We build industrial robot arms and need cycloidal reducers for two joints of each arm.
One joint takes an open reducer inside a greased casting, driven by our own motor. The other takes a sealed gear head complete with servo motor.

1. 3,000 pairs a year, one of each kind. Aim: 1,900 euros a pair ex works, motor included. Processes and suppliers are your choice.
2. Both kinds: ratio 121:1, 412 N m rated at 15 rpm, 1,029 N m when starting and stopping, and 6,000 hours at the rated load.
3. The joint has no other bearing. The reducer carries 5.2 kN of thrust and a tilting moment of 1,500 N m.
4. Backlash at the output under one minute of arc.
5. Mounting: 190 frame, so the flange is at most 190 mm across. Its front face rests on our casting, with a spigot in a 160 H7 bore. Sixteen M8 bolts of class 12.9, on a 175 mm circle, go in from the motor side.
6. Output: a 135 h7 spigot and six M14 threads, at x = -28, 0 and 28 mm with y = 40, 42 and 40 mm, and the same on the opposite side.
7. Room from the mounting face: 35 mm in front. Behind it, 50 mm for the open kind and 260 mm for the sealed kind with its motor.
8. Our standard motor: 120 mm square, 118 mm long, FF130 flange (110 mm pilot, four M8 on a 130 mm circle), keyed shaft 19 x 40. It gives 4.8 N m rated, 14.3 N m peak and 2,000 rpm, with a 13 N m brake. A later motor with another face should cost us one simple new piece. For the open kind we cut the motor's pinion to your drawing; it enters from behind.
9. The sealed kind is grease-tight in any attitude and can be regreased on the arm.
10. The sealed kind with motor weighs at most 23 kg, since one fitter lifts it.

The designer's answer:

## What one minute of arc and 1,029 N m mean

At an assumed efficiency of 85 %, the motor must give 412 / (121 x 0.85) = 4.0 N m rated and 10.0 N m peak, at 15 x 121 = 1,815 rpm. The standard motor covers this. Its 14.3 N m would overload the reducer, so the drive must limit it to 10 N m, to be set again once the efficiency is measured.

Backlash is harder. At 36 mm from the axis, one minute of arc is only 0.0105 mm. No bearing between disc and output may have play, so the cranks' bearings are pressed in and preloaded, and the rollers under the discs are graded.

## Splitting the ratio, and placing the gears

A spur stage of 12 and 36 teeth turns two cranks. They swing two cycloid discs inside 40 pins: 1 + 40 x 36 / 12 = 121.

| Choice | Taken | Rejected, and why |
|---|---|---|
| Ratio | spur stage, then 40 pins | One cycloid stage needs about 120 pins. On a 128 mm circle they stand 3.4 mm apart, with a throw under 0.53 mm |
| Cranks | two, 36 mm from the axis | A third cuts the torque force on each eccentric by a third, but adds a crank, a gear and two tapered bearings to every unit, against the cost aim |
| Planets, open unit | output end | At the motor end the cranks reach 54 mm behind the mounting face; the limit is 50 |
| Planets, sealed unit | motor end | At the output end the pinion hangs about 124 mm from the motor's face instead of 65, even with the adapter 11 mm shorter |
| Motor coupling | pinion shaft clamped on the motor's shaft | A separate shaft adds two bearings of about 10 mm and a coupling half of about 25: 275 behind the face; the limit is 260 |

The same cranks, turned end for end, serve both units. So do discs, planets, holding flange and bearings. Only housing and carrier come in two versions.

The open unit's pinion enters through the discs' 30 mm holes. These orbit by 1.3 mm and leave 27.4 mm free; the pinion is 22.5 mm across.

## Discs and pins

The pins are bought 6 mm rollers. The discs are 11.4 mm thick with 39 lobes, and run in opposite phase so that their unbalanced forces cancel. Contact stress at rated torque is estimated at 1,450 MPa, which calls for through-hardened bearing steel.

Backlash adds up as follows:

- Lobe flanks, 0.005 mm each way on a lever of 39 x 1.3 = 50.7 mm: 0.68 minutes.
- Spur teeth, hobbed 0.10 mm thin in all: 0.10 / 27 / 40 gives 0.32 minutes.
- Planet spline, 0.005 mm: 0.07 minutes.

That is 1.07, too much. The pins are therefore graded from 5.997 to 6.003 mm. The thickest take at least 0.0015 mm off each flank, or 0.20 minutes, which leaves 0.87. Lobes and pin grooves must be form-ground for this. Tips and roots have 0.02 mm of play; a disc 10 K warmer than the housing grows by about 0.007 mm there. At the flanks it takes about 0.004 mm, more than the 0.0035 mm that the thickest pins leave, so the discs' running temperature must be known before the pin grade is fixed.

## A carrier that is also the joint's bearing

Two thin angular-contact bearings, 115 x 145 x 15, stand back to back either side of the pins. Their 40 degree contact lines meet the axis 38 + 130 x tan 40° = 147 mm apart, so 1,500 N m puts 10.2 kN on each. Their outer rings also keep the pins in.

The carrier's two posts pass through windows in the discs to the holding flange, joined by six M8 screws and two dowels. Both halves are ground screwed together and stay a pair. One dowel is 3 mm off centre, so they fit one way only.

Each crank runs in two 30202 tapered bearings. A spacer ground to the measured stack gives about 1 kN of preload; two or three times as much would cost most of their life.

| Link, at peak | Needs | Has |
|---|---|---|
| Motor | 10.0 N m | 14.3 N m, limited by the drive |
| Brake | 1,029 / 121 = 8.5 N m | 13 N m to hold. On a moving arm that is about 13 x 121 = 1,573 N m at the output, so the stop circuit must let the drive stop the arm first |
| Crank neck, 10.3 mm, 15 N m | 70 MPa shear | case-hardening steel; bending, notch and fatigue still to be calculated |
| Holding flange joint | half the torque, 515 N m | 6 x 27 kN x 0.12 x 39.7 mm = 770 N m by friction |
| Mounting bolts | 1,029 / 0.0875 = 11.8 kN | 16 x 25 kN x 0.12 = 48 kN |

## Between reducer and motor

The mounting bolts clamp through the adapter. About 25 kN under a 13 mm head on a 9 mm hole is 360 MPa, too much for aluminium, so the adapter is steel. It is hollow, to house the planets and save mass. The motor's face is on a separate aluminium plate, about half a kilogram lighter than steel. Another motor face needs a new plate; another shaft also needs a new pinion shaft.

The pinion has no bearing of its own, since the forces of two opposite planets cancel. The pilots of adapter, plate and motor centre it.

## How the pieces are made at 3,000 pairs

| Piece | Material | Process, and what it asks |
|---|---|---|
| Housings | ductile iron | sand-cast, turned all over; seats ground, grooves reamed and form-ground |
| Carriers, holding flange | steel C45 | forged, turned, milled or bored; seats and crank bores ground as a pair |
| Cycloid disc | 100Cr6 | forged, milled, hardened; lobes ground from the crank bores, two discs together |
| Crankshaft | 16MnCr5 | turned, hobbed, carburised, ground; needs run-outs for hob and wheel |
| Planet gear, input shaft | 16MnCr5 | turned, broached, hobbed, carburised |
| Sleeve and spacers | steel C45 | turned, parted from tube or laser-cut; spacers ground to the stack |
| Motor adapter | steel C45, blackened | forged hollow, turned, pilots ground |
| Motor plate | aluminium 6061-T6, anodised | milled, with one fine-turned bore for both pilots |

Bearings, pins, roller cages, seals, circlips, screws and motor are bought.

## Grease and cables

Three caps close the sealed unit's output face. An O-ring seals the adapter, and lip seals run on output and input shaft. Grease enters at a corner of the adapter's neck, passes gears, bearings and discs, and leaves by a gallery to a plug in the flange's rim. Both plugs can be reached on the arm. The only cables are the motor's two. None can pass through the centre.

## Building it up

1. Stand the carrier posts up. Fit the two front circlips (open unit only), dowels, front cups and front inner ring, then lower the housing with its outer ring.
2. Lower both cranks with their discs as one set. Drop in the pins, which the discs keep upright, and press in the rear outer ring.
3. Screw on the holding flange with its spacer and inner ring. Fit rear cups, crank spacers and circlips.
4. Fit sleeves, planets, their circlips and the output seal.
5. Sealed unit: add caps, adapter and plate. Clamp the pinion shaft on the motor and ease it into the planets. The clamp screw can be checked later through a plugged hole in the plate.

## Check against the brief

| Need | Verdict |
|---|---|
| 1. Cost | not costed, including the form-grinding by a specialist; quotes must be set against the 1,900 euros; served by shared internals, two cranks, cast housings and bought pins |
| 2. Ratio, speed | met: 121:1, 15 rpm at 1,815 rpm of the motor |
| 2. Torque, life | to be tested; each eccentric carries up to about 5.1 kN at rated torque: 206 / (2 x 0.036) = 2.9 kN from the torque, and about 2.2 kN as its half of the pins' push on the disc. Before release, the life of rollers and crank bearings over 600 x 60 x 6,000 = 216 million turns must be worked out from their ratings |
| 3. Thrust, moment | to be calculated, then tested: the main bearings against their ratings, and the holding flange joint under tilting moment and peak torque together |
| 4. Backlash | to be tested: 0.87 minutes by sum, with the thickest pins. The rollers under the discs must be graded to the 0.0014 mm of play that this leaves them |
| 5, 6. Interfaces | met: 190 flange, 160 and 135 spigots, bolts and threads as asked; bolt heads clear the adapter's neck by 3 mm, and the open housing's rear spigot by only 1 mm |
| 7. Room | met: 31 mm of 35 in front at most; 43 of 50 and 230 of 260 mm behind |
| 8. Motor | met for the sealed kind, with the drive limited to 10 N m; another face costs one plate. Not yet met for the open kind: its pinion still has to be drawn |
| 9. Sealing | leakage to be tested; regreasing on the arm met |
| 10. Mass | met by estimate: about 20 kg in the sealed unit and 0.4 kg of grease, of 23 kg allowed; to be weighed. The 26.7 kg specified for the pair must be corrected, since the pieces add up to an estimated 30 kg |

Weak spots that stay open: a centre that no cable can pass, which the buyer has yet to be asked about; a wall of 2 mm or less round the output seal, and 2.25 mm between planet pocket and output spigot on the open carrier, whose distortion must be calculated; and a backlash that depends on form-grinding and pin grading, whose spread trial pieces must show.

design.py (build123d, millimetres) builds the pieces and their assembly, and ends with product, the parts list, where each made piece names the folder of its shop programs. Its other words: bodies: what moves as one, the first standing still; joins: how the copies of a body hold; joints: a tree, each at 0 in the pose drawn; couples: gears, screws, belts and cables; cables: drawn only; order: each copy with the way it comes from, and how far; show: about six seconds of the product at work; stands: false if it is held, hung or bolted down; mounted: what a wall, door or bench holds; planet: wheels on a carrier; part_of: the larger machine; carries: the load of its use; yearly: how many are made in a year; spec: the ratings, loads, sizes and flows of such a product; drives: what moves each axis. Part 1 of 2:

FILE: design.py
"""Two-stage planetary-cycloidal robot joint reducer, 190 frame, 121:1, in its two versions
the open component, and the sealed gear head on its servo motor.

Heights are along a unit's own axis: 0 is the front face of the housing flange, and the output is up."""

from math import acos, cos, degrees, hypot, pi, radians, sin, sqrt, tan

from build123d import *


LEAD = 0.5  # lead-in on bores, spigots and shaft ends
DRILL_POINT, JIG_POINT = 140, 118
PRESS = 0.015  # a shaft stands this much over the bore of the ring that is pressed on it
SLIP = 0.03  # an h7 spigot stands this much under its size
PILOT_PLAY = 0.02  # and the spigots that centre the motor this much under theirs
SEAL_PRESS = 0.3  # the rubber skin of a seal or cap stands this much over its bore
PITCH = {6: 1, 8: 1.25, 10: 1.5, 14: 2}  # ISO 261 coarse threads
CLEAR = {6: 6.6, 8: 9}  # ISO 273 clearance holes
HEAD_ROOM = {6: 11, 8: 14}  # counterbores for ISO 4762 heads

# Cycloid stage
PINS, PIN_D, PIN_L, PIN_CIRCLE = 40, 6, 23, 128
PIN_END_PLAY = 0.1  # the pins are bought this much short of PIN_L, so that the main bearings' outer rings leave them free to turn
LOBES = PINS - 1
THROW = 1.3
# Lobes and pin grooves are form-ground, and the pins graded, for under one minute of arc of backlash at the output.
# Tips and roots are relieved, so that a disc may run warmer than the housing.
FLANK_PLAY, TIP_PLAY = 0.005, 0.02
LOBE_SHIFT = (TIP_PLAY - FLANK_PLAY) / (1 - sqrt(1 - (2 * PINS * THROW / PIN_CIRCLE) ** 2))  # the lobes are generated on a pin circle this much smaller in radius
LOBE_EDGE = 0.3  # lead-in for the pins
MID = -12  # the plane between the two discs
RING_TOP, RING_BOTTOM = MID + PIN_L / 2, MID - PIN_L / 2
RING_BORE = 127.6  # just under the pin circle, so that the grooves hold half of each pin
GROOVE_D = PIN_D + 0.005  # the thickest grade of pin still turns in its groove
GROOVE_CIRCLE = PIN_CIRCLE - 0.015  # allows for that play, and for the swell of the housing as the main bearings are pressed in
DISC_T, DISC_HOLE = 11.4, 30
WINDOW_GAP = 2  # round each post: the throw and 0.7 of air

# Spur stage
MODULE, PRESSURE_ANGLE = 1.5, 20
PINION_BACKLASH, PLANET_BACKLASH = 0.03, 0.07  # the teeth are hobbed this much thin, for the quench and the play of the motor's pilots
PLANET_TEETH, PLANET_D, PLANET_T = 36, 55.5, 7
PINION_TEETH, PINION_D, SHIFT = 12, 22.5, 0.5  # the planets are shifted in by as much
CRANK_R = MODULE * (PLANET_TEETH + PINION_TEETH) / 2
RATIO = 1 + PINS * PLANET_TEETH / PINION_TEETH
WEB_HOLES, WEB_HOLE_D, WEB_SINK_D, WEB_CIRCLE, WEB_START = 4, 5, 6, 32, 60
RECESS_D, RECESS_DEPTH = 24, 0.5
SPLINE_TEETH, SPLINE_MODULE, SPLINE_SHIFT, SPLINE_D = 12, 1, 0.45, 14.9
SPLINE_BORE, SPLINE_BORE_ROOT = 11.5, 15
SPLINE_PLAY = 0.005  # a push fit: planets are matched to cranks by size class after hardening

# Bought bearings and seals as (bore, outside, width)
MAIN_BEARING, INNER_SETBACK = (115, 145, 15), 0.5  # the inner ring stands back from the discs
TAPER_BEARING, CONE_W, CUP_W = (15, 35, 11.75), 11, 10  # ISO 355, 30202
CUP_SEAT_D = TAPER_BEARING[1] - 0.02  # N6: the cups are pressed in, since any play of theirs is backlash at the output
ROLLER_CAGE = (24, 34, 11)
CRANK_WASHER = (15, 28, 1)  # AS 1528
INPUT_SEAL = (32, 47, 7)
OUTPUT_SEAL = (135, 156, 7)
SEAL_DIMPLES, SEAL_DIMPLE, SEAL_DIMPLE_PITCH = 16, (3, 0.8, 0.3), 1.8  # in pairs round the output seal's back
CAP_D, CAP_T = 30, 6

# Circlips as (seat, groove, thickness, beam, lug); a groove is CLIP_PLAY wider than its clip
GEAR_CLIP = (15, 14.3, 1, 2.2, 3.6)  # DIN 471
CUP_CLIP = (35, 37, 1.5, 3.4, 5.4)  # DIN 472
CLIP_PLAY = 0.1

# Crankshaft, from the plane between its eccentrics toward the gear
ECCENTRIC_W = PIN_L / 2
CONE_AT = ECCENTRIC_W + CRANK_WASHER[2]
CUP_BACK = CONE_AT + TAPER_BEARING[2]
JOURNAL_D, JOURNAL_END = TAPER_BEARING[0] + PRESS, CONE_AT + CONE_W
GEAR_AT, CRANK_END, GEAR_CLIP_TURN = 32, 42, -75
GEAR_CLIP_AT = GEAR_AT + PLANET_T - RECESS_DEPTH
NECK_D = 10.3  # the hob runs out here
WAIST_D, WAIST_W = 20.4, 2  # and the wheel here, between the eccentrics
CENTRE_D = 3  # centre holes for grinding
INDEX_W, INDEX_R, INDEX_DEPTH = 3, 5, 2  # the notch in the plain end that times eccentrics and spline to each other
SLEEVE_D, SLEEVE_L = 19, GEAR_AT - JOURNAL_END
CRANK_SPACER = (29, 34.9, 1.5)  # ground to the stack with its cups pressed in, for 1 kN of preload

# Housing
FLANGE_D, FLANGE_T, SPIGOT_D = 190, 24, 160  # both spigots are 160 h7
OPEN_RIM, SEALED_RIM = 24, 22
RELIEF_D, RELIEF_FROM = 159.4, 13  # the sealed housing's spigot is relieved toward its rim
REAR_END = -36
MAIN_BORE = MAIN_BEARING[1] - 0.025  # N6: the outer rings are pressed in, true to the pin circle
BOLTS, BOLT_D, BOLT_CIRCLE = 16, 9, 175  # for M8 bolts
JACK_M = 8
LIFT_M, LIFT_PITCH, LIFT_HOLE = 10, 1, 11  # one bolt hole of the open housing is tapped; its M8 bolt still passes
ORING, ORING_AT = (155, 2), -30
ORING_GROOVE_D, ORING_GROOVE_W = 156.8, 2.7

# Grease goes in at the bottom of the adapter's gear room, through the planets, the rear main bearing, the cycloid mesh and the front
# main bearing into the room behind the output seal, and from there by a gallery to the outlet in the housing's rim.
PORT_M, PORT_PITCH, PORT_THREAD, PORT_PLUG_L = 8, 1, 10, 8  # for DIN 906 taper plugs
INLET_ANGLE, INLET_AT = 45, -64  # in a corner of the adapter's neck, well below the heads of the mounting bolts
OUTLET_ANGLE, OUTLET_DEPTH = 135, 20  # midway between two bolt holes
GALLERY_D, GALLERY_CIRCLE = 3.5, 151.5

# Output carrier
OUTPUT_D = OUTPUT_SEAL[0]  # output spigot, 135 h7
OPEN_FACE, SEALED_FACE = 31, 28
MAIN_SEAT_D, SHOULDER = MAIN_BEARING[0] + PRESS, RING_TOP + MAIN_BEARING[2]
OUTPUT_M, OUTPUT_THREAD = 14, 18
OUTPUT_HOLES = [(x, side * y) for side in (1, -1) for x, y in ((-28, 40), (0, 42), (28, 40))]
INNER_PIN_HOLE, OUTER_PIN_HOLE, PIN_HOLE_DEPTH = (0, 30.5), (0, 55.5), 10
OPEN_PIN_D, SEALED_PIN_D = 6, 5
POCKET_D, POCKET_FLOOR = 58.5, 18
PILOT_D, PILOT_DEPTH, WELL_D, CENTRE_BORE = 50, 6, 42, 32
CAP_SEAT, CAP_BORE = 6.3, 28
POST_R, POST_Y, POST_X, POST_CORNER = 51, 23.5, 30, 6
POST_M, POST_SCREW_L, POST_THREAD = 8, 25, 16
POST_SCREWS = [(x, side * y) for side in (1, -1) for x, y in ((-19, 33), (0, 43), (19, 33))]
DOWEL_D, DOWEL_L, DOWEL_DEPTH = 8, 24, 12  # m6 in the holding flange's H7 holes; the screws draw the flange down on them
DOWEL_SEAT_D = DOWEL_D - 0.02  # P7: the dowels are pressed into the posts, and can't work out toward the gears
# Carrier and holding flange are ground screwed together and stay a numbered pair. One dowel is off centre, so they fit one way only.
DOWELS = [(0, 30.5), (3, -30.5)]

# Holding flange
MAIN_SPACER = (115.6, 130, 1)  # ground to the stack and its preload, from 1 to 1.7 thick
HOLD_SHOULDER = RING_BOTTOM - MAIN_BEARING[2] - MAIN_SPACER[2]
HOLD_D, HOLD_END, HOLD_SCREW_SEAT = 130, -43, -34.5

# Motor adapter and motor plate
ADAPTER_DISC_END, ADAPTER_BAND_END, ADAPTER_END = -42, -58, -88
SQUARE, CORNER_D, CORNER_BLEND = 120, 156, 8
CAVITY = [(SPIGOT_D, -36.5), (147, -39.5), (133, -52.5), (108, -69)]  # diameter and floor of each step, the first an H6 pilot
INPUT_SEAL_AT, INPUT_RIB_D, WEB_END, HUB_ROOM = -77, 42, -79, 102
ADAPTER_M, ADAPTER_SCREW_L, ADAPTER_SCREW_SEAT, ADAPTER_SCREW_START = 6, 25, -35, 67.5
ADAPTER_THREAD = 16
PLATE_T = 24
PLATE_END = ADAPTER_END - PLATE_T
PLATE_BORE, PLATE_SPIGOT_H = 110, 4  # one H7 bore takes the adapter's spigot and the motor's pilot
PLATE_SPIGOT_D = PLATE_BORE - PILOT_PLAY
PLATE_M, PLATE_SCREW_L, PLATE_SCREW_SEAT, PLATE_THREAD = 6, 20, -98, 12
PLATE_SCREW_CIRCLE, PLATE_SCREW_START = 126, 34
ACCESS_DEPTH = 12  # the key's way to the clamp screw

# Input shaft. It has no bearing of its own: the motor's shaft carries it, and the two planets' forces cancel
PINION_TOP, PINION_BOTTOM, PINION_NECK_D, LAND_TOP = -43, -51.2, 15.5, -68
LAND_D, LAND_END, LAND_LEAD = INPUT_SEAL[0], -80.5, (1.5, 2.5)
COLLAR_D, HUB_D, HUB_TOP, HUB_END = 35, 50, -89.5, -104
SLIT_W, SLIT_SAW_D, SLIT_SAW_AT = 1.5, 63, (32, -110)
CLAMP_X, CLAMP_Z = 18, -96.5
CLAMP_M, CLAMP_SCREW_L, CLAMP_SEAT = 6, 20, -7
KEY_W, KEY_L, KEY_AT, KEY_SUNK = 6, 32, -108, 3.5  # DIN 6885
KEYWAY_W, KEYWAY_R = KEY_W + 0.1, 12.3  # the clamp drives, and the key backs it up
CHIP_ROOM_D, CHIP_ROOM_W = 26, 9  # broach and wheel run out here

# Servo motor with an IEC 60072 FF130 flange: pilot 110, four M8 on a 130 circle; heights from its face
MOTOR_PILOT_D, MOTOR_PILOT_H, MOTOR_CIRCLE, MOTOR_M, MOTOR_SCREW_L = PLATE_BORE, 3.5, 130, 8, 25
MOTOR_THREAD = 17
MOTOR_SHAFT_D, MOTOR_SHAFT_L = 19, 40  # IEC 60072-1 shaft end, k6
SHAFT_BORE_D, SHAFT_BORE_END = MOTOR_SHAFT_D + 0.025, PLATE_END + MOTOR_SHAFT_L  # F7; the input shaft slides on until its floor stops it
MOTOR_FLANGE_T, MOTOR_BODY, MOTOR_SIDE, MOTOR_CORE_D = 10, 114, 76, 110
MOTOR_SIDE_END, MOTOR_BODY_END = -71, -83
RIBS, RIB_PITCH, RIB_FIRST, RIB_DEPTH = 4, 2.8, 27.2, 1.5
BODY_BLEND, PAD_BLEND = 1.5, 1
PAD_W, PAD_H, PAD_TOP = 52, 2, -15
COVER_D, MOTOR_END = 88, -118
SOCKET_D, SOCKET_PITCH, SOCKET_L, SOCKET_Z = 23, 1, 12, -40  # M23 power connector
ENCODER_SOCKET_D, ENCODER_SOCKET_AT = 16, (-17, -54, -102)
ROTOR_D, ROTOR_TOP, ROTOR_END = 64, -14, -70
PLUG_OUTLINE = [(14, 0), (16.5, 16), (16.5, 34), (14, 48), (12.5, 68), (11, 73), (11.5, 85), (11.5, 90), (9.5, 92)]

HEIGHT = -(PLATE_END + MOTOR_END)
HOUSING_TURN = 180 / BOLTS
MOTOR_PLACE = Pos(0, 0, HEIGHT)
SEALED_PLACE = MOTOR_PLACE * Rot(0, 0, HOUSING_TURN)
OPEN_PLACE = Location((-205, -53.5, HEIGHT - 9), (7.2, 5.4, 13.5))
OPEN_ANGLE = -10.1
SEALED_ANGLE = (206.5 * 360 / PINION_TEETH - HOUSING_TURN) / RATIO  # the clamp screw faces its access hole

UP = (Align.CENTER, Align.CENTER, Align.MIN)
DOWN = (Align.CENTER, Align.CENTER, Align.MAX)
FLIP = Rot(180, 0, 0)


def polar(r, angle):
    return r * cos(radians(angle)), r * sin(radians(angle))


def around(d, count, start=0.0):
    return [polar(d / 2, start + 360 * k / count) for k in range(count)]


CRANKS = [(CRANK_R, 0), (-CRANK_R, 0)]
PIN_GROOVES = around(GROOVE_CIRCLE, PINS)
BOLT_HOLES = around(BOLT_CIRCLE, BOLTS, 180 / BOLTS)
JACK_HOLES = around(BOLT_CIRCLE, 2)
ADAPTER_SCREWS = around(BOLT_CIRCLE, 4, ADAPTER_SCREW_START)
ADAPTER_BOLT_HOLES = around(BOLT_CIRCLE, BOLTS)
ADAPTER_SCREW_HOLES = around(BOLT_CIRCLE, 4, ADAPTER_SCREW_START + HOUSING_TURN)
ADAPTER_JACK_HOLES = around(BOLT_CIRCLE, 2, HOUSING_TURN)
PLATE_SCREWS = around(PLATE_SCREW_CIRCLE, 4, PLATE_SCREW_START)
MOTOR_SCREWS = around(MOTOR_CIRCLE, 4, 45)
GALLERY = polar(GALLERY_CIRCLE / 2, OUTLET_ANGLE)
INLET = Rot(0, 0, INLET_ANGLE) * Location((CORNER_D / 2, 0, INLET_AT), (0, 90, 0))
OUTLET = Rot(0, 0, OUTLET_ANGLE) * Location((FLANGE_D / 2, 0, MID), (0, 90, 0))


def broken(corners):
    """An outline of (r, z) corners; a third number chamfers that corner."""
    points = []
    for before, (r, z, *size), after in zip([corners[-1], *corners], corners, [*corners[1:], corners[0]]):
        for other in (before, after) if size else ():
            share = size[0] / hypot(other[0] - r, other[1] - z)
            points.append((r + (other[0] - r) * share, z + (other[1] - z) * share))
        points += [] if size else [(r, z)]
    return points


def section(corners):
    """The half section of a round piece, ready to revolve about Z."""
    with BuildSketch(Plane.XZ) as sketch:
        with BuildLine():
            Polyline(broken(corners), close=True)
        make_face()
    return sketch.sketch


def ring(bore, outside, width, edge=0.0):
    return section([(d / 2, z, edge) if edge else (d / 2, z) for d, z in ((bore, 0), (outside, 0), (outside, width), (bore, width))])


def drilled(d, depth, mouth=0.0, thread=None, point=DRILL_POINT):
    """What a drill takes out, from z = 0 down; thread is (diameter, depth)."""
    top = thread[0] / 2 if thread else d / 2
    corners = [(0, 0), (top + mouth, 0), (top, -mouth)] if mouth else [(0, 0), (top, 0)]
    if thread:
        corners += [(top, -thread[1]), (d / 2, -thread[1])]
    corners += [(d / 2, -depth), (0, -depth - d / 2 / tan(radians(point / 2)))]
    with BuildPart() as hole:
        revolve(section(corners), Axis.Z)
    return hole.part


def tap_drill(m):
    return round(m - PITCH[m] + 0.001, 1)


def drill_depth(m, thread):
    return thread + 2.5 * PITCH[m]


def tapped(m, thread):
    return drilled(tap_drill(m), drill_depth(m, thread), LEAD, (m, thread))


def port(depth):
    """A hole for a taper plug."""
    return drilled(PORT_M - PORT_PITCH, depth, LEAD, (PORT_M, PORT_THREAD), JIG_POINT)


def bored(d, top, bottom):
    """A through bore with a lead-in at each end."""
    with BuildPart() as bore:
        revolve(section([(0, top), (d / 2 + LEAD, top), (d / 2, top - LEAD), (d / 2, bottom + LEAD), (d / 2 + LEAD, bottom), (0, bottom)]), Axis.Z)
    return bore.part


def at(points, z, flipped=False):
    return [Pos(x, y, z) * (FLIP if flipped else Rot()) for x, y in points]


def flank(module, teeth, shift, root_d, tip_d, thinner):
    """One involute flank as (radius, degrees from the tooth's middle), from root to tip."""
    alpha = radians(PRESSURE_ANGLE)
    base = module * teeth / 2 * cos(alpha)
    half = (pi / 2 + 2 * shift * tan(alpha) - thinner / module) / teeth + tan(alpha) - alpha
    low = max(base, root_d / 2)
    radii = [low + (tip_d / 2 - low) * (k / 4) ** 1.5 for k in range(5)]
    points = [(r, degrees(half - tan(acos(base / r)) + acos(base / r))) for r in radii]
    return points if low == root_d / 2 else [(root_d / 2, points[0][1]), *points[1:]]


def toothed(teeth, side):
    """A gear's outline from one flank, with a tooth on +X."""
    (root, foot), (tip, top), step = side[0], side[-1], 360 / teeth
    with BuildSketch() as sketch:
        with BuildLine():
            for middle in (k * step for k in range(teeth)):
                Spline([polar(r, middle - a) for r, a in side])
                RadiusArc(polar(tip, middle - top), polar(tip, middle + top), -tip)
                Spline([polar(r, middle + a) for r, a in side])
                RadiusArc(polar(root, middle + foot), polar(root, middle + step - foot), -root)
        make_face()
    return sketch.sketch


def root_d(module, teeth, shift):
    return module * (teeth - 2.5 + 2 * shift)


PLANET_FLANK = flank(MODULE, PLANET_TEETH, -SHIFT, root_d(MODULE, PLANET_TEETH, -SHIFT), PLANET_D, PLANET_BACKLASH)
PINION_FLANK = flank(MODULE, PINION_TEETH, SHIFT, root_d(MODULE, PINION_TEETH, SHIFT), PINION_D, PINION_BACKLASH)
SPLINE_FLANK = flank(SPLINE_MODULE, SPLINE_TEETH, SPLINE_SHIFT, root_d(SPLINE_MODULE, SPLINE_TEETH, SPLINE_SHIFT), SPLINE_D, SPLINE_PLAY)
SPLINE_BORE_FLANK = flank(SPLINE_MODULE, SPLINE_TEETH, SPLINE_SHIFT, SPLINE_BORE, SPLINE_BORE_ROOT, 0)


def cycloid(angle, stock=0.0):
    """A point of a disc's rim: the path of a pin's centre, moved in by the pin's radius. A root lies on +X."""
    (x, y), (u, v) = polar(PIN_CIRCLE / 2 - LOBE_SHIFT, angle), polar(THROW, PINS * angle)
    nx, ny = x - PINS * u, y - PINS * v
    inward = (PIN_D / 2 + TIP_PLAY - LOBE_SHIFT - stock) / hypot(nx, ny)
    return x - u - nx * inward, y - v - ny * inward


LOBE_STEPS = [0, 0.01, 0.022, 0.04, 0.065, 0.1, 0.15, 0.22, 0.3, 0.4]
LOBE_STEPS = [*LOBE_STEPS, 0.5, *(1 - s for s in reversed(LOBE_STEPS))]


def posts(grown=0.0):
    """The carrier's two posts; grown, they are the discs' windows."""
    with BuildSketch() as sketch:
        Circle(POST_R + grown)
        Rectangle(2 * (POST_X + grown), 2 * FLANGE_D, mode=Mode.INTERSECT)
        Rectangle(FLANGE_D, 2 * (POST_Y - grown), mode=Mode.SUBTRACT)
        fillet(sketch.vertices(), POST_CORNER + grown)
    return sketch.sketch


def square():
    """The motor's frame size, with round corners that blend into its sides."""
    with BuildSketch() as sketch:
        Rectangle(SQUARE, SQUARE)
        Circle(CORNER_D / 2, mode=Mode.INTERSECT)
        fillet(sketch.vertices(), CORNER_BLEND)
    return sketch.sketch


def housing_section(rim, relieved):
    spigot, flange, seat, seal = (SPIGOT_D - SLIP) / 2, FLANGE_D / 2, MAIN_BORE / 2, OUTPUT_SEAL[1] / 2
    groove_top, groove_bottom, floor = ORING_AT + ORING_GROOVE_W / 2, ORING_AT - ORING_GROOVE_W / 2, rim - OUTPUT_SEAL[2]
    nose = [(RELIEF_D / 2, rim, LEAD), (RELIEF_D / 2, RELIEF_FROM + LEAD), (spigot, RELIEF_FROM)] if relieved else [(spigot, rim, LEAD)]
    return [
        *nose, (spigot, 0), (flange, 0, LEAD), (flange, -FLANGE_T, LEAD), (spigot, -FLANGE_T),
        (spigot, groove_top), (ORING_GROOVE_D / 2, groove_top), (ORING_GROOVE_D / 2, groove_bottom), (spigot, groove_bottom), (spigot, REAR_END, LEAD),
        (seat, REAR_END, LEAD), (seat, RING_BOTTOM), (RING_BORE / 2, RING_BOTTOM), (RING_BORE / 2, RING_TOP), (seat, RING_TOP),
        (seat, floor, LEAD), (seal, floor), (seal, rim, LEAD),
    ]


def housing_body(rim, relieved):
    with BuildPart() as housing:
        revolve(section(housing_section(rim, relieved)), Axis.Z)
        with Locations(at(PIN_GROOVES, MID)):
            Cylinder(GROOVE_D / 2, PIN_L, mode=Mode.SUBTRACT)
        with Locations(BOLT_HOLES):
            add(bored(BOLT_D, 0, -FLANGE_T), mode=Mode.SUBTRACT)
        with Locations(JACK_HOLES):
            add(bored(JACK_M, 0, -FLANGE_T), mode=Mode.SUBTRACT)
    return housing.part


def make_open_housing():
    with BuildPart() as housing:
        add(housing_body(OPEN_RIM, False))
        with Locations(BOLT_HOLES[LIFT_HOLE]):
            Hole(LIFT_M / 2)
    return housing.part


SEAL_FLOOR = SEALED_RIM - OUTPUT_SEAL[2]


def make_sealed_housing():
    with BuildPart() as housing:
        add(housing_body(SEALED_RIM, True))
        with Locations(at(ADAPTER_SCREWS, -FLANGE_T, flipped=True)):
            add(tapped(ADAPTER_M, ADAPTER_THREAD), mode=Mode.SUBTRACT)
        with Locations(OUTLET):
            add(port(OUTLET_DEPTH), mode=Mode.SUBTRACT)
        with Locations(at([GALLERY], SEAL_FLOOR)):
            add(drilled(GALLERY_D, SEAL_FLOOR - MID), mode=Mode.SUBTRACT)
    return housing.part


def carrier_body(face):
    seat, spigot = MAIN_SEAT_D / 2, OUTPUT_D / 2
    with BuildPart() as carrier:
        revolve(section([(0, face), (spigot - LEAD, face), (spigot, face - 2 * LEAD), (spigot, SHOULDER, LEAD), (seat, SHOULDER), (seat, RING_TOP, LEAD), (0, RING_TOP)]), Axis.Z)
        with BuildSketch(Plane.XY.offset(RING_BOTTOM)):
            add(posts())
        extrude(amount=PIN_L)
        chamfer([e for f in carrier.faces().group_by(Axis.Z)[0] for e in f.edges()], LEAD)
        with Locations(at(OUTPUT_HOLES, face)):
            add(tapped(OUTPUT_M, OUTPUT_THREAD), mode=Mode.SUBTRACT)
        with Locations(at(POST_SCREWS, RING_BOTTOM, flipped=True)):
            add(tapped(POST_M, POST_THREAD), mode=Mode.SUBTRACT)
        with Locations(at(DOWELS, RING_BOTTOM, flipped=True)):
            add(drilled(DOWEL_SEAT_D, DOWEL_DEPTH + 1, LEAD), mode=Mode.SUBTRACT)
    return carrier.part


def make_open_carrier():
    with BuildPart() as carrier:
        add(carrier_body(OPEN_FACE))
        with Locations(at(CRANKS, POCKET_FLOOR)):
            Cylinder(POCKET_D / 2, OPEN_FACE - POCKET_FLOOR, align=UP, mode=Mode.SUBTRACT)
        pilot, well, step = PILOT_D / 2, WELL_D / 2, OPEN_FACE - PILOT_DEPTH
        revolve(section([(0, OPEN_FACE), (pilot + LEAD, OPEN_FACE), (pilot, OPEN_FACE - LEAD), (pilot, step), (well, step, LEAD), (well, POCKET_FLOOR), (0, POCKET_FLOOR)]), Axis.Z, mode=Mode.SUBTRACT)
        add(bored(CENTRE_BORE, POCKET_FLOOR, RING_TOP), mode=Mode.SUBTRACT)
        with Locations(CRANKS):
            add(bored(CUP_SEAT_D, POCKET_FLOOR, RING_TOP), mode=Mode.SUBTRACT)
        with Locations(at(CRANKS, MID + CUP_BACK + CUP_CLIP[2])):
            Cylinder(CUP_CLIP[1] / 2, CUP_CLIP[2] + CLIP_PLAY, align=DOWN, mode=Mode.SUBTRACT)
        with Locations(at([INNER_PIN_HOLE, OUTER_PIN_HOLE], OPEN_FACE)):
            add(drilled(OPEN_PIN_D, PIN_HOLE_DEPTH, LEAD), mode=Mode.SUBTRACT)
    return carrier.part


def make_sealed_carrier():
    cup, cap = CUP_SEAT_D / 2, CAP_D / 2
    with BuildPart() as carrier:
        add(carrier_body(SEALED_FACE))
        with Locations((0, 0), *CRANKS):
            Hole(CAP_BORE / 2)
        for x, y in ((0, 0), *CRANKS):
            seat = section([(0, SEALED_FACE), (cap + LEAD, SEALED_FACE), (cap, SEALED_FACE - LEAD), (cap, SEALED_FACE - CAP_SEAT), (0, SEALED_FACE - CAP_SEAT)])
            revolve(Pos(x, y) * seat, Axis((x, y, 0), (0, 0, 1)), mode=Mode.SUBTRACT)
        for x, y in CRANKS:
            seat = section([(0, RING_TOP), (cup + LEAD, RING_TOP), (cup, RING_TOP + LEAD), (cup, MID + CUP_BACK), (0, MID + CUP_BACK)])
            revolve(Pos(x, y) * seat, Axis((x, y, 0), (0, 0, 1)), mode=Mode.SUBTRACT)
        with Locations(at([INNER_PIN_HOLE], SEALED_FACE)):
            add(drilled(SEALED_PIN_D, PIN_HOLE_DEPTH), mode=Mode.SUBTRACT)
    return carrier.part


HOLD_CLIP_AT = MID - CUP_BACK - CRANK_SPACER[2] - CUP_CLIP[2]


def make_holding_flange():
    seat, rim = MAIN_SEAT_D / 2, HOLD_D / 2
    with BuildPart() as flange:
        revolve(section([(0, RING_BOTTOM), (seat, RING_BOTTOM, LEAD), (seat, HOLD_SHOULDER), (rim, HOLD_SHOULDER, LEAD), (rim, HOLD_END, LEAD), (0, HOLD_END)]), Axis.Z)
        add(bored(CENTRE_BORE, RING_BOTTOM, HOLD_END), mode=Mode.SUBTRACT)
        with Locations(CRANKS):
            add(bored(CUP_SEAT_D, RING_BOTTOM, HOLD_END), mode=Mode.SUBTRACT)
        with Locations(at(CRANKS, HOLD_CLIP_AT)):
            Cylinder(CUP_CLIP[1] / 2, CUP_CLIP[2] + CLIP_PLAY, align=UP, mode=Mode.SUBTRACT)
        with Locations(at(POST_SCREWS, HOLD_END, flipped=True)):
            CounterBoreHole(CLEAR[POST_M] / 2, HEAD_ROOM[POST_M] / 2, HOLD_SCREW_SEAT - HOLD_END)
        with Locations(DOWELS):
            add(bored(DOWEL_D, RING_BOTTOM, HOLD_END), mode=Mode.SUBTRACT)
    return flange.part


def make_cycloid_disc():
    with BuildPart() as disc:
        with BuildSketch():
            with BuildLine():
                for lobe in range(LOBES):
                    Spline([cycloid((lobe + step) * 360 / LOBES) for step in LOBE_STEPS])
            make_face()
            add(posts(WINDOW_GAP), mode=Mode.SUBTRACT)
            Circle(DISC_HOLE / 2, mode=Mode.SUBTRACT)
        extrude(amount=DISC_T / 2, both=True)
        chamfer([e for f in disc.faces().filter_by(Plane.XY) for e in f.outer_wire().edges()], LOBE_EDGE)
        with Locations(CRANKS):
            add(bored(ROLLER_CAGE[1], DISC_T / 2, -DISC_T / 2), mode=Mode.SUBTRACT)
    return disc.part


def make_crankshaft():
    journal, spline, neck, groove = JOURNAL_D / 2, SPLINE_D / 2, NECK_D / 2, GEAR_CLIP[1] / 2
    clip_top = GEAR_CLIP_AT + GEAR_CLIP[2] + CLIP_PLAY
    with BuildPart() as crank:
        revolve(section([
            (0, CRANK_END), (spline, CRANK_END, 2 * LEAD), (spline, clip_top), (groove, clip_top), (groove, GEAR_CLIP_AT), (spline, GEAR_CLIP_AT),
            (spline, GEAR_AT - 1), (0, GEAR_AT - 1),
        ]), Axis.Z)
        extrude(toothed(SPLINE_TEETH, SPLINE_FLANK), CRANK_END, dir=(0, 0, 1), mode=Mode.INTERSECT)
        revolve(section([(0, GEAR_AT - 1), (neck, GEAR_AT - 1), (neck, JOURNAL_END), (journal, JOURNAL_END, LEAD), (journal, -JOURNAL_END, LEAD), (0, -JOURNAL_END)]), Axis.Z)
        for side in (1, -1):
            cheek = section([(0, 0), (ROLLER_CAGE[0] / 2, 0), (ROLLER_CAGE[0] / 2, side * ECCENTRIC_W, LEAD), (0, side * ECCENTRIC_W)])
            revolve(Pos(side * THROW, 0) * cheek, Axis((side * THROW, 0, 0), (0, 0, 1)))
        with BuildSketch(Plane.XZ):
            with Locations((WAIST_D / 2 + 2 * WAIST_W, 0)):
                SlotOverall(4 * WAIST_W, WAIST_W)
        revolve(axis=Axis.Z, mode=Mode.SUBTRACT)
        with Locations(Pos(0, 0, CRANK_END), Pos(0, 0, -JOURNAL_END) * FLIP):
            Cone(0, CENTRE_D / 2, CENTRE_D / 2 / tan(radians(30)), align=DOWN, mode=Mode.SUBTRACT)
        with BuildSketch(Plane.XY.offset(-JOURNAL_END)):
            SlotCenterPoint((JOURNAL_D / 2, 0), (INDEX_R, 0), INDEX_W)
        extrude(amount=INDEX_DEPTH, mode=Mode.SUBTRACT)
    return crank.part


def make_planet_gear():
    with BuildPart() as gear:
        with BuildSketch():
            add(toothed(PLANET_TEETH, PLANET_FLANK))
            add(toothed(SPLINE_TEETH, SPLINE_BORE_FLANK), mode=Mode.SUBTRACT)
        extrude(amount=PLANET_T)
        with Locations((0, 0, PLANET_T)):
            Cylinder(RECESS_D / 2, RECESS_DEPTH, align=DOWN, mode=Mode.SUBTRACT)
        with Locations(at(around(WEB_CIRCLE, WEB_HOLES, WEB_START), PLANET_T)):
            CounterSinkHole(WEB_HOLE_D / 2, WEB_SINK_D / 2, counter_sink_angle=90)
    return gear.part


def make_ring(bore, outside, width, edge=0.0):
    with BuildPart() as part:
        revolve(ring(bore, outside, width, edge), Axis.Z)
    return part.part


SLEEVE_BORE = SPLINE_D + 0.1


def make_gear_sleeve():
    return make_ring(SLEEVE_BORE, SLEEVE_D, SLEEVE_L, 0.3)


def make_crank_spacer():
    return make_ring(*CRANK_SPACER)


def make_main_spacer():
    return make_ring(*MAIN_SPACER)


def make_input_shaft():
    land, neck, bore, hub = LAND_D / 2, PINION_NECK_D / 2, SHAFT_BORE_D / 2, HUB_D / 2
    room, room_end = CHIP_ROOM_D / 2, SHAFT_BORE_END - CHIP_ROOM_W
    with BuildPart() as shaft:
        revolve(section([(0, PINION_TOP), (PINION_D / 2, PINION_TOP, LEAD), (PINION_D / 2, PINION_BOTTOM), (0, PINION_BOTTOM)]), Axis.Z)
        extrude(toothed(PINION_TEETH, PINION_FLANK), -PINION_BOTTOM, dir=(0, 0, -1), mode=Mode.INTERSECT)
        revolve(section([
            (0, PINION_BOTTOM), (neck, PINION_BOTTOM), (neck, LAND_TOP), (land - LAND_LEAD[0], LAND_TOP), (land, LAND_TOP - LAND_LEAD[1]), (land, LAND_END),
            (COLLAR_D / 2, LAND_END, LEAD), (COLLAR_D / 2, HUB_TOP), (hub, HUB_TOP, LEAD), (hub, HUB_END, LEAD),
            (bore, HUB_END, LEAD), (bore, room_end), (room, room_end), (room, SHAFT_BORE_END), (0, SHAFT_BORE_END),
        ]), Axis.Z)
        with Locations(Location((SLIT_SAW_AT[0], 0, SLIT_SAW_AT[1]), (90, 0, 0))):  # the slit, and the cross cut that frees its two jaws
            Cylinder(SLIT_SAW_D / 2, SLIT_W, mode=Mode.SUBTRACT)
        with Locations((0, 0, HUB_TOP)):
            Box(hub, HUB_D, SLIT_W, align=(Align.MIN, Align.CENTER, Align.MIN), mode=Mode.SUBTRACT)
        with BuildSketch(Plane.XY.offset(HUB_END)):
            Rectangle(KEYWAY_R, KEYWAY_W, align=(Align.MAX, Align.CENTER))
        extrude(amount=room_end - HUB_END, mode=Mode.SUBTRACT)
        with Locations(Location((CLAMP_X, 0, CLAMP_Z), (90, 0, 0))):
            Cylinder(CLEAR[CLAMP_M] / 2, hub, align=UP, mode=Mode.SUBTRACT)
            Cylinder(CLAMP_M / 2, hub, align=DOWN, mode=Mode.SUBTRACT)
        with BuildSketch(Plane.XZ.offset(-CLAMP_SEAT)):  # notch for the screw's head
            SlotCenterPoint((CLAMP_X + hub, CLAMP_Z), (CLAMP_X, CLAMP_Z), HEAD_ROOM[CLAMP_M])
        extrude(amount=hub, mode=Mode.SUBTRACT)
    return shaft.part


INLET_DEPTH = (CORNER_D - CAVITY[-1][0]) / 2 + 1


def make_motor_adapter():
    """Of steel, since the mounting bolts clamp through its flange, and hollow on both sides of the web that holds the seal."""
    seat, rib, spigot_end = INPUT_SEAL[1] / 2, INPUT_RIB_D / 2, ADAPTER_END - PLATE_SPIGOT_H
    steps = [(d / 2, z) for (d, floor), (_, above) in zip(CAVITY[1:], CAVITY) for z in (above, floor)]
    with BuildPart() as adapter:
        revolve(section([
            (CAVITY[0][0] / 2, -FLANGE_T, 2 * LEAD), (CAVITY[0][0] / 2, CAVITY[0][1]), *steps,
            (seat, CAVITY[-1][1], 2 * LEAD), (seat, INPUT_SEAL_AT), (rib, INPUT_SEAL_AT), (rib, WEB_END, LEAD),
            (HUB_ROOM / 2, WEB_END), (HUB_ROOM / 2, spigot_end, LEAD), (PLATE_SPIGOT_D / 2, spigot_end, LEAD), (PLATE_SPIGOT_D / 2, ADAPTER_END),
            (CORNER_D / 2, ADAPTER_END), (CORNER_D / 2, ADAPTER_DISC_END), (FLANGE_D / 2, ADAPTER_DISC_END, LEAD), (FLANGE_D / 2, -FLANGE_T, LEAD),
        ]), Axis.Z)
        with BuildSketch(Plane.XY.offset(ADAPTER_END)):
            Circle(FLANGE_D / 2)
            add(square(), mode=Mode.SUBTRACT)
        extrude(amount=ADAPTER_BAND_END - ADAPTER_END, mode=Mode.SUBTRACT)
        with Locations(ADAPTER_BOLT_HOLES + ADAPTER_JACK_HOLES):
            Hole(BOLT_D / 2)
        with Locations(at(ADAPTER_SCREW_HOLES, ADAPTER_DISC_END, flipped=True)):
            CounterBoreHole(CLEAR[ADAPTER_M] / 2, HEAD_ROOM[ADAPTER_M] / 2, ADAPTER_SCREW_SEAT - ADAPTER_DISC_END)
        with Locations(at(PLATE_SCREWS, ADAPTER_END, flipped=True)):
            add(tapped(PLATE_M, PLATE_THREAD), mode=Mode.SUBTRACT)
        with Locations(INLET):
            add(port(INLET_DEPTH), mode=Mode.SUBTRACT)
    return adapter.part


ACCESS_PORT = Location((CLAMP_X, -SQUARE / 2, CLAMP_Z), (90, 0, 0))


def make_motor_plate():
    with BuildPart() as plate:
        with BuildSketch(Plane.XY.offset(PLATE_END)):
            add(square())
        extrude(amount=PLATE_T)
        add(bored(PLATE_BORE, ADAPTER_END, PLATE_END), mode=Mode.SUBTRACT)
        with Locations(at(PLATE_SCREWS, PLATE_END, flipped=True)):
            CounterBoreHole(CLEAR[PLATE_M] / 2, HEAD_ROOM[PLATE_M] / 2, PLATE_SCREW_SEAT - PLATE_END)
        with Locations(at(MOTOR_SCREWS, PLATE_END, flipped=True)):
            add(tapped(MOTOR_M, MOTOR_THREAD), mode=Mode.SUBTRACT)
        with Locations(ACCESS_PORT):
            add(port(ACCESS_DEPTH), mode=Mode.SUBTRACT)
    return plate.part


# Bought parts


def make_ring_pin():
    with BuildPart() as pin:
        Cylinder(PIN_D / 2, PIN_L - PIN_END_PLAY)
        chamfer(pin.edges().filter_by(GeomType.CIRCLE), 0.3)
    return pin.part


BALLS, BALL_D = 36, 8.7
BALL_R, BALL_Z = (MAIN_BEARING[0] + MAIN_BEARING[1]) / 4, MAIN_BEARING[2] / 2


def raceway(d):
    with BuildSketch(Plane.XZ) as sketch:
        with Locations((BALL_R, BALL_Z)):
            Circle(d / 2)
    return sketch.sketch


def make_main_outer_ring():
    """Its tall rib, at z = 0, keeps the ring pins in."""
    outside, width = MAIN_BEARING[1] / 2, MAIN_BEARING[2]
    with BuildPart() as outer:
        revolve(section([(BALL_R - 0.5, 0), (outside, 0, 1), (outside, width, LEAD), (BALL_R + 4.4, width), (BALL_R + 4.4, BALL_Z), (BALL_R + 1.2, BALL_Z), (BALL_R + 1.2, 2), (BALL_R - 0.5, 2)]), Axis.Z)
        revolve(raceway(BALL_D + 0.04), Axis.Z, mode=Mode.SUBTRACT)
    return outer.part


def make_main_inner_ring():
    """With its balls, and without their cage"""
    bore, width = MAIN_BEARING[0] / 2, MAIN_BEARING[2]
    with BuildPart() as inner:
        revolve(section([(bore, INNER_SETBACK, LEAD), (BALL_R - 4.1, INNER_SETBACK), (BALL_R - 4.1, BALL_Z), (BALL_R - 1.2, BALL_Z), (BALL_R - 1.2, width - 2), (BALL_R, width - 2), (BALL_R, width), (bore, width, 1)]), Axis.Z)
        revolve(raceway(BALL_D - 0.2), Axis.Z, mode=Mode.SUBTRACT)
        with Locations((0, 0, BALL_Z)):
            with PolarLocations(BALL_R, BALLS):
                Sphere(BALL_D / 2, rotation=(90, 0, 90))
    return inner.part


ROLLER_TILT, ROLLER_AT, ROLLER_R, ROLLER_L = 11, (13.5, 2.2), (2.5, 2.24), 7.5


def make_bearing_cup():
    outside, back = TAPER_BEARING[1] / 2, TAPER_BEARING[2]
    with BuildPart() as cup:
        revolve(section([(16.19, back - CUP_W), (outside, back - CUP_W, 0.3), (outside, back, 0.6), (13.88, back)]), Axis.Z)
    return cup.part


def make_bearing_cone():
    """With its rollers, and without their cage"""
    bore = TAPER_BEARING[0] / 2
    with BuildPart() as cone:
        revolve(section([(bore, 0, 0.6), (12.5, 0), (12.5, 1.4), (11.25, 1.4), (9.95, 9.8), (10.5, 10.1), (10.5, CONE_W), (bore, CONE_W, 0.3)]), Axis.Z)
        with PolarLocations(ROLLER_AT[0], 13):
            with Locations(Location((0, 0, ROLLER_AT[1]), (0, -ROLLER_TILT, 0))):
                Cone(*ROLLER_R, ROLLER_L, align=UP)
    return cone.part


def make_roller_cage():
    bore, outside, width = ROLLER_CAGE
    with BuildPart() as cage:
        Cylinder(outside / 2 - 0.6, width)
        Cylinder(bore / 2 + 0.4, width, mode=Mode.SUBTRACT)
        Cylinder(outside / 2, width - 2, mode=Mode.SUBTRACT)
        with PolarLocations((bore + outside) / 4, 16):
            Cylinder((outside - bore) / 4, width - 2)
    return cage.part


def make_circlip(seat, groove, thickness, beam, lug):
    """As it sits in its groove, open toward +X."""
    way = 1 if groove < seat else -1
    eye_r = groove / 2 + way * lug / 2
    eyes = [polar(eye_r, side * degrees(0.7 * lug / eye_r)) for side in (1, -1)]
    edges = [((-way * beam / 4, 0), groove / 2 + way * 0.75 * beam), ((0, 0), groove / 2)]
    with BuildPart() as clip:
        with BuildSketch():
            for (centre, radius), mode in zip(edges[::way], (Mode.ADD, Mode.SUBTRACT)):
                with Locations(centre):
                    Circle(radius, mode=mode)
            with Locations(eyes):
                Circle(0.48 * lug)
                Circle(0.2 * lug, mode=Mode.SUBTRACT)
            Rectangle(seat, 0.6 * lug, align=(Align.MIN, Align.CENTER), mode=Mode.SUBTRACT)
        extrude(amount=thickness)
    return clip.part


def make_lip_seal(shaft, outside, width):
    """Open toward z = 0, its lip drawn 0.2 into the shaft. Steel case and garter spring are one with the rubber"""
    r, rim = shaft / 2, (outside + SEAL_PRESS) / 2
    with BuildPart() as seal:
        revolve(section([
            (rim, 0, 0.4), (rim, width, 0.3), (r + 4.2, width), (r + 3.9, width - 0.5), (r + 3, width - 0.5), (r + 2.7, width - 0.2), (r + 0.1, width - 0.2), (r + 0.1, width - 1),
            (r + 1, width - 2), (r - 0.2, 2), (r + 0.8, 1), (r + 2.8, 1), (r + 2.8, width - 2.2), (rim - 2, width - 2.2), (rim - 2, 0),
        ]), Axis.Z)
    return seal.part


def make_output_seal():
    _, outside, width = OUTPUT_SEAL
    with BuildPart() as seal:
        add(make_lip_seal(*OUTPUT_SEAL))
        with Locations((0, 0, width)), PolarLocations(outside / 2 - 3.5, SEAL_DIMPLES), GridLocations(0, SEAL_DIMPLE_PITCH, 1, 2):
            Box(*SEAL_DIMPLE, align=DOWN, mode=Mode.SUBTRACT)
    return seal.part


def make_face_cap():
    """A steel cup in 1 mm of rubber, which its bore squeezes by 15 %; drawn as one solid"""
    rim = (CAP_D + SEAL_PRESS) / 2
    with BuildPart() as cap:
        revolve(section([(0, CAP_T), (rim, CAP_T, 0.3), (rim, 0, 0.4), (rim - 2, 0), (rim - 2, CAP_T - 2), (0, CAP_T - 2)]), Axis.Z)
    return cap.part


def make_o_ring():
    with BuildPart() as o_ring:
        Torus(ORING_GROOVE_D / 2 + ORING[1] / 2, ORING[1] / 2)
    return o_ring.part


def make_cap_screw(m, length):
    head, key = {6: (10, 5), 8: (13, 6)}[m]
    with BuildPart() as screw:
        revolve(section([(0, m), (head / 2, m, m / 10), (head / 2, 0), (m / 2, 0), (m / 2, -length, 0.6), (0, -length)]), Axis.Z)
        with BuildSketch(Plane.XY.offset(m)):
            RegularPolygon(key / 2, 6, major_radius=False)
        extrude(amount=-0.55 * m, mode=Mode.SUBTRACT)
    return screw.part


def make_port_plug():
    """Its 1:16 taper thread wedges and seals in the port; drawn straight"""
    with BuildPart() as plug:
        revolve(section([(0, 0), (PORT_M / 2, 0), (PORT_M / 2, -PORT_PLUG_L, 0.6), (0, -PORT_PLUG_L)]), Axis.Z)
        with BuildSketch():
            RegularPolygon(PORT_M / 4, 6, major_radius=False)
        extrude(amount=-PORT_PLUG_L / 2, mode=Mode.SUBTRACT)
    return plug.part


def make_dowel():
    with BuildPart() as dowel:
        Cylinder(DOWEL_D / 2, DOWEL_L, align=UP)
        chamfer(dowel.edges().filter_by(GeomType.CIRCLE), 0.8)
    return dowel.part


def make_key(width=KEY_W):
    """Along Z, standing out toward -X from its seat."""
    with BuildPart() as key:
        with BuildSketch(Plane.YZ):
            with Locations((0, KEY_L / 2)):
                SlotOverall(KEY_L, width, rotation=90)
        extrude(amount=-KEY_W)
    return key.part


KEY_PLACE = Pos(KEY_SUNK - MOTOR_SHAFT_D / 2, 0, KEY_AT)
MOTOR_FRONT = -MOTOR_BODY / 2 - PAD_H


def make_motor():
    flange_end = -MOTOR_FLANGE_T
    with BuildPart() as motor:
        extrude(square(), MOTOR_FLANGE_T, dir=(0, 0, -1))
        chamfer(motor.faces().sort_by(Axis.Z)[-1].edges(), 0.6)
        with Locations(MOTOR_SCREWS):
            Hole(CLEAR[MOTOR_M] / 2)
        Cylinder((MOTOR_PILOT_D - PILOT_PLAY) / 2, MOTOR_PILOT_H, align=UP)
        chamfer(motor.faces().sort_by(Axis.Z)[-1].edges(), LEAD)
        with BuildSketch(Plane.XY.offset(flange_end)):
            RectangleRounded(MOTOR_BODY, MOTOR_SIDE, BODY_BLEND)
        extrude(amount=MOTOR_SIDE_END - flange_end)
        with BuildSketch(Plane.XY.offset(flange_end)):
            RectangleRounded(MOTOR_SIDE, MOTOR_BODY, BODY_BLEND)
            Circle(MOTOR_CORE_D / 2)
        extrude(amount=MOTOR_BODY_END - flange_end)
        with BuildSketch(Plane.XY.offset(PAD_TOP)):  # grooves between the ribs
            with PolarLocations(MOTOR_BODY / 2, 4):
                with Locations([(0, side * (RIB_FIRST + k * RIB_PITCH)) for side in (1, -1) for k in range(RIBS)]):
                    Rectangle(2 * RIB_DEPTH, RIB_PITCH / 2)
        extrude(amount=MOTOR_BODY_END - PAD_TOP, mode=Mode.SUBTRACT)
        with Locations((0, MOTOR_FRONT, PAD_TOP)):  # terminal pad
            Box(PAD_W, PAD_H, PAD_TOP - MOTOR_BODY_END, align=(Align.CENTER, Align.MIN, Align.MAX))
        fillet(motor.faces(Select.LAST).filter_by(Plane.XZ).sort_by(Axis.Y)[0].edges(), PAD_BLEND)
        with BuildSketch(Plane.XZ.offset(SQUARE / 2)):  # boss on the flange
            with Locations((0, flange_end + 13.5)):
                Circle(17)
            with Locations((0, flange_end)):
                Rectangle(SQUARE, SQUARE, align=(Align.CENTER, Align.MIN), mode=Mode.SUBTRACT)
        extrude(amount=-(SQUARE - MOTOR_BODY) / 2)
        with Locations((-35, -SQUARE / 2, 0)):  # prying notch
            Box(12, 8, 6, align=DOWN, mode=Mode.SUBTRACT)
        revolve(section([(0, MOTOR_BODY_END), (COVER_D / 2, MOTOR_BODY_END), (COVER_D / 2, MOTOR_END, 3), (0, MOTOR_END)]), Axis.Z)
        with Locations(Location((0, MOTOR_FRONT, SOCKET_Z), (90, 0, 0))):
            Cylinder(SOCKET_D / 2, SOCKET_L, align=UP)
        with Locations(Location(ENCODER_SOCKET_AT, (-90, 0, 0))):
            Cylinder(ENCODER_SOCKET_D / 2, COVER_D / 3, align=UP)
            Cylinder(ENCODER_SOCKET_D / 2 - 2, 8, align=UP, mode=Mode.SUBTRACT)
        revolve(section([(0, MOTOR_PILOT_H), (MOTOR_SHAFT_D / 2 + 0.03, MOTOR_PILOT_H), (MOTOR_SHAFT_D / 2 + 0.03, ROTOR_TOP + 0.05), (ROTOR_D / 2 + 0.5, ROTOR_TOP + 0.05),
                         (ROTOR_D / 2 + 0.5, ROTOR_END - 0.05), (MOTOR_SHAFT_D / 2 + 0.03, ROTOR_END - 0.05), (MOTOR_SHAFT_D / 2 + 0.03, MOTOR_END + 10), (0, MOTOR_END + 10)]), Axis.Z, mode=Mode.SUBTRACT)
    return motor.part


def make_motor_rotor():
    shaft = MOTOR_SHAFT_D / 2
    with BuildPart() as rotor:
        revolve(section([(0, MOTOR_SHAFT_L), (shaft, MOTOR_SHAFT_L, 1), (shaft, ROTOR_TOP), (ROTOR_D / 2, ROTOR_TOP), (ROTOR_D / 2, ROTOR_END), (shaft, ROTOR_END), (shaft, MOTOR_END + 11), (0, MOTOR_END + 11)]), Axis.Z)
        with Locations(Pos(0, 0, -PLATE_END) * KEY_PLACE):
            add(make_key(KEY_W - PRESS), mode=Mode.SUBTRACT)
    return rotor.part


PLUG_GRIP = 10  # how far it goes over the motor's socket


def make_power_plug():
    """Only its coupling nut turns to screw it on; drawn as one with the body"""
    end = PLUG_OUTLINE[-1][1]
    with BuildPart() as plug:
        revolve(section([(SOCKET_D / 2, 0), *PLUG_OUTLINE, (6, end), (6, end - 2), (0, end - 2), (0, PLUG_GRIP), (SOCKET_D / 2, PLUG_GRIP)]), Axis.Z)
    return plug.part

class Unit:
    """Where the parts of one reducer lie when its output stands at that angle. gears is 1 with the planets on the output side, -1 on the motor side."""

    def __init__(self, name, number, place, angle, gears):
        self.name, self.number, self.place, self.gears = name, number, place, gears
        self.carrier = place * Rot(0, 0, angle)
        self.bores = [self.carrier * Pos(x, y) for x, y in CRANKS]
        self.cranks = [bore * Pos(0, 0, MID) * Rot(0, 0, -PINS * angle) * (Rot() if gears > 0 else FLIP) for bore in self.bores]
        x, y = polar(THROW, -PINS * angle)
        self.discs = [self.carrier * Rot(0, 0, 0 if side > 0 else 180) * Pos(x, y, MID + side * gears * ECCENTRIC_W / 2) for side in (1, -1)]
        self.cages = [crank * Pos(side * THROW, 0, side * ECCENTRIC_W / 2) for crank in self.cranks for side in (1, -1)]
        self.crank_ends = [crank * turn for crank in self.cranks for turn in (Rot(), FLIP)]
        self.mains = [Pos(0, 0, RING_TOP), Pos(0, 0, RING_BOTTOM) * FLIP]
        self.up = tuple((place * Pos(0, 0, 1)).position - place.position)
        self.down = tuple(-v for v in self.up)

    def copies(self, piece, count=1):
        """The names of this unit's copies of a piece that both units have."""
        return [f"{piece}-{self.number * count + k + 1}" for k in range(count)]


OPEN, SEALED = UNITS = Unit("open", 0, OPEN_PLACE, OPEN_ANGLE, 1), Unit("sealed", 1, SEALED_PLACE, SEALED_ANGLE, -1)

if __name__ == "__main__":
    holding_flange, disc, crankshaft, planet = make_holding_flange(), make_cycloid_disc(), make_crankshaft(), make_planet_gear()
    sleeve, crank_spacer, main_spacer, pin = make_gear_sleeve(), make_crank_spacer(), make_main_spacer(), make_ring_pin()
    main_outer, main_inner, cup, cone = make_main_outer_ring(), make_main_inner_ring(), make_bearing_cup(), make_bearing_cone()
    cage, washer, gear_clip, cup_clip = make_roller_cage(), make_ring(*CRANK_WASHER), make_circlip(*GEAR_CLIP), make_circlip(*CUP_CLIP)
    output_seal, cap, dowel, port_plug = make_output_seal(), make_face_cap(), make_dowel(), make_port_plug()
    post_screw, adapter_screw = make_cap_screw(POST_M, POST_SCREW_L), make_cap_screw(ADAPTER_M, ADAPTER_SCREW_L)
    plate_screw, motor_screw = make_cap_screw(PLATE_M, PLATE_SCREW_L), make_cap_screw(MOTOR_M, MOTOR_SCREW_L)
    motor_face = MOTOR_PLACE * Pos(0, 0, PLATE_END)
    assembly = Compound(children=[
        OPEN.place * make_open_housing(),  # Open housing-1
        SEALED.place * make_sealed_housing(),  # Sealed housing-1
        OPEN.carrier * make_open_carrier(),  # Open carrier-1
        SEALED.carrier * make_sealed_carrier(),  # Sealed carrier-1
        *[u.carrier * holding_flange for u in UNITS],  # Holding flange
        *[u.place * place * pin for u in UNITS for place in at(PIN_GROOVES, MID)],  # Ring pin
        *[place * disc for u in UNITS for place in u.discs],  # Cycloid disc
        *[place * crankshaft for u in UNITS for place in u.cranks],  # Crankshaft
        *[place * cage for u in UNITS for place in u.cages],  # Roller cage
        *[place * Pos(0, 0, ECCENTRIC_W) * washer for u in UNITS for place in u.crank_ends],  # Crank washer
        *[place * Pos(0, 0, CONE_AT) * cone for u in UNITS for place in u.crank_ends],  # Crank bearing cone
        *[place * Pos(0, 0, CONE_AT) * cup for u in UNITS for place in u.crank_ends],  # Crank bearing cup
        *[place * Pos(0, 0, JOURNAL_END) * sleeve for u in UNITS for place in u.cranks],  # Gear sleeve
        *[place * Pos(0, 0, GEAR_AT) * planet for u in UNITS for place in u.cranks],  # Planet gear
        *[place * Location((0, 0, GEAR_CLIP_AT), (0, 0, GEAR_CLIP_TURN)) * gear_clip for u in UNITS for place in u.cranks],  # Gear circlip
        *[place * Pos(0, 0, MID - CUP_BACK - CRANK_SPACER[2]) * crank_spacer for u in UNITS for place in u.bores],  # Crank spacer
        *[place * Pos(0, 0, HOLD_CLIP_AT) * cup_clip for u in UNITS for place in u.bores],  # Cup circlip
        *[place * Pos(0, 0, MID + CUP_BACK) * cup_clip for place in OPEN.bores],  # Cup circlip
        *[u.place * place * main_outer for u in UNITS for place in u.mains],  # Main bearing outer ring
        *[u.carrier * place * main_inner for u in UNITS for place in u.mains],  # Main bearing inner ring
        *[u.carrier * Pos(0, 0, HOLD_SHOULDER) * main_spacer for u in UNITS],  # Main spacer
        *[u.carrier * place * dowel for u in UNITS for place in at(DOWELS, RING_BOTTOM + DOWEL_DEPTH - DOWEL_L)],  # Dowel
        *[u.carrier * place * post_screw for u in UNITS for place in at(POST_SCREWS, HOLD_SCREW_SEAT, flipped=True)],  # Carrier screw
        *[u.place * Pos(0, 0, rim - OUTPUT_SEAL[2]) * output_seal for u, rim in zip(UNITS, (OPEN_RIM, SEALED_RIM))],  # Output seal
        *[SEALED.carrier * place * cap for place in at([(0, 0), *CRANKS], SEALED_FACE - CAP_SEAT)],  # Face cap
        SEALED.place * Pos(0, 0, ORING_AT) * make_o_ring(),  # O-ring-1
        MOTOR_PLACE * make_motor_adapter(),  # Motor adapter-1
        *[SEALED.place * place * adapter_screw for place in at(ADAPTER_SCREWS, ADAPTER_SCREW_SEAT, flipped=True)],  # Adapter screw
        *[mouth * Pos(0, 0, -LEAD) * port_plug for mouth in (MOTOR_PLACE * INLET, SEALED.place * OUTLET)],  # Grease plug
        MOTOR_PLACE * make_input_shaft(),  # Input shaft-1
        MOTOR_PLACE * Location((CLAMP_X, CLAMP_SEAT, CLAMP_Z), (90, 0, 0)) * make_cap_screw(CLAMP_M, CLAMP_SCREW_L),  # Clamp screw-1
        MOTOR_PLACE * Pos(0, 0, INPUT_SEAL_AT + INPUT_SEAL[2]) * FLIP * make_lip_seal(*INPUT_SEAL),  # Input seal-1
        MOTOR_PLACE * make_motor_plate(),  # Motor plate-1
        *[MOTOR_PLACE * place * plate_screw for place in at(PLATE_SCREWS, PLATE_SCREW_SEAT, flipped=True)],  # Plate screw
        MOTOR_PLACE * ACCESS_PORT * Pos(0, 0, -LEAD) * port_plug,  # Access plug-1
        motor_face * make_motor(),  # Servo motor-1
        motor_face * make_motor_rotor(),  # Motor rotor-1
        MOTOR_PLACE * KEY_PLACE * make_key(),  # Motor key-1
        *[motor_face * place * motor_screw for place in at(MOTOR_SCREWS, -MOTOR_FLANGE_T, flipped=True)],  # Motor screw
        motor_face * Location((0, MOTOR_FRONT - SOCKET_L + PLUG_GRIP, SOCKET_Z), (90, 0, 0)) * make_power_plug(),  # Power plug-1
    ])


def point(place):
    return list(place.position)


def bodies(u):
    """What turns as one in a reducer."""
    carrier = [f"{u.name.title()} carrier-1", *u.copies("Holding flange"), *u.copies("Main spacer"), *u.copies("Main bearing inner ring", 2), *u.copies("Dowel", 2),
               *u.copies("Carrier screw", 6), *u.copies("Crank bearing cup", 4), *u.copies("Crank spacer", 2), *u.copies("Cup circlip", 2),
               *(["Cup circlip-5", "Cup circlip-6"] if u is OPEN else ["Face cap-1", "Face cap-2", "Face cap-3"])]
    found = {f"{u.name} carrier": carrier}
    for k in (0, 1):
        found[f"{u.name} crank {k + 1}"] = [*(u.copies(piece, 2)[k] for piece in ("Crankshaft", "Gear sleeve", "Planet gear", "Gear circlip")),
                                           *(u.copies(piece, 4)[2 * k + end] for piece in ("Roller cage", "Crank washer", "Crank bearing cone") for end in (0, 1))]
        found[f"{u.name} disc {k + 1}"] = [u.copies("Cycloid disc", 2)[k]]
    return found


def joints(u):
    hinge = lambda name, on, moves, place: {"name": f"{u.name} {name}", "type": "hinge", "on": on, "moves": f"{u.name} {moves}", "at": point(place), "axis": u.up}
    return [
        hinge("output", "frame", "carrier", u.place * Pos(0, 0, MID)),
        *(hinge(f"crank {k + 1}", f"{u.name} carrier", f"crank {k + 1}", u.cranks[k]) for k in (0, 1)),
        *(hinge(f"disc {k + 1}", f"{u.name} crank {k + 1}", f"disc {k + 1}", u.cages[3 * k]) for k in (0, 1)),
    ]


def couples(u):
    discs, housing = u.copies("Cycloid disc", 2), f"{u.name.title()} housing-1"
    return [
        *({"follows": f"{u.name} crank {k + 1}", "drive": f"{u.name} output", "ratio": -PINS, "between": [discs[k], housing], "planet": True} for k in (0, 1)),
        *({"follows": f"{u.name} disc {k + 1}", "drive": f"{u.name} output", "ratio": PINS, "between": [discs[k], housing], "planet": True} for k in (0, 1)),
    ]


def cups(u):
    """The crank bearings' cups in the carrier, and those in the holding flange."""
    return [u.copies("Crank bearing cup", 4)[end::2] for end in (0, 1)][::u.gears]


def joins(u):
    housing, carrier, flange = f"{u.name.title()} housing-1", f"{u.name.title()} carrier-1", u.copies("Holding flange")[0]
    return [
        [u.copies("Output seal")[0], housing, "press"],
        *([inner, half, "press"] for inner, half in zip(u.copies("Main bearing inner ring", 2), (carrier, flange))),
        *([outer, housing, "press"] for outer in u.copies("Main bearing outer ring", 2)),
        *([dowel, carrier, "press"] for dowel in u.copies("Dowel", 2)),
        *([cone, u.copies("Crankshaft", 2)[k // 2], "press"] for k, cone in enumerate(u.copies("Crank bearing cone", 4))),
        *([cup, half, "press"] for pair, half in zip(cups(u), (carrier, flange)) for cup in pair),
        *([clip, flange, "snap"] for clip in u.copies("Cup circlip", 2)),
        *([clip, crank, "snap"] for clip, crank in zip(u.copies("Gear circlip", 2), u.copies("Crankshaft", 2))),
    ]


def put(copies, way, travel):
    return {"put": copies, "from": way, "travel": travel}
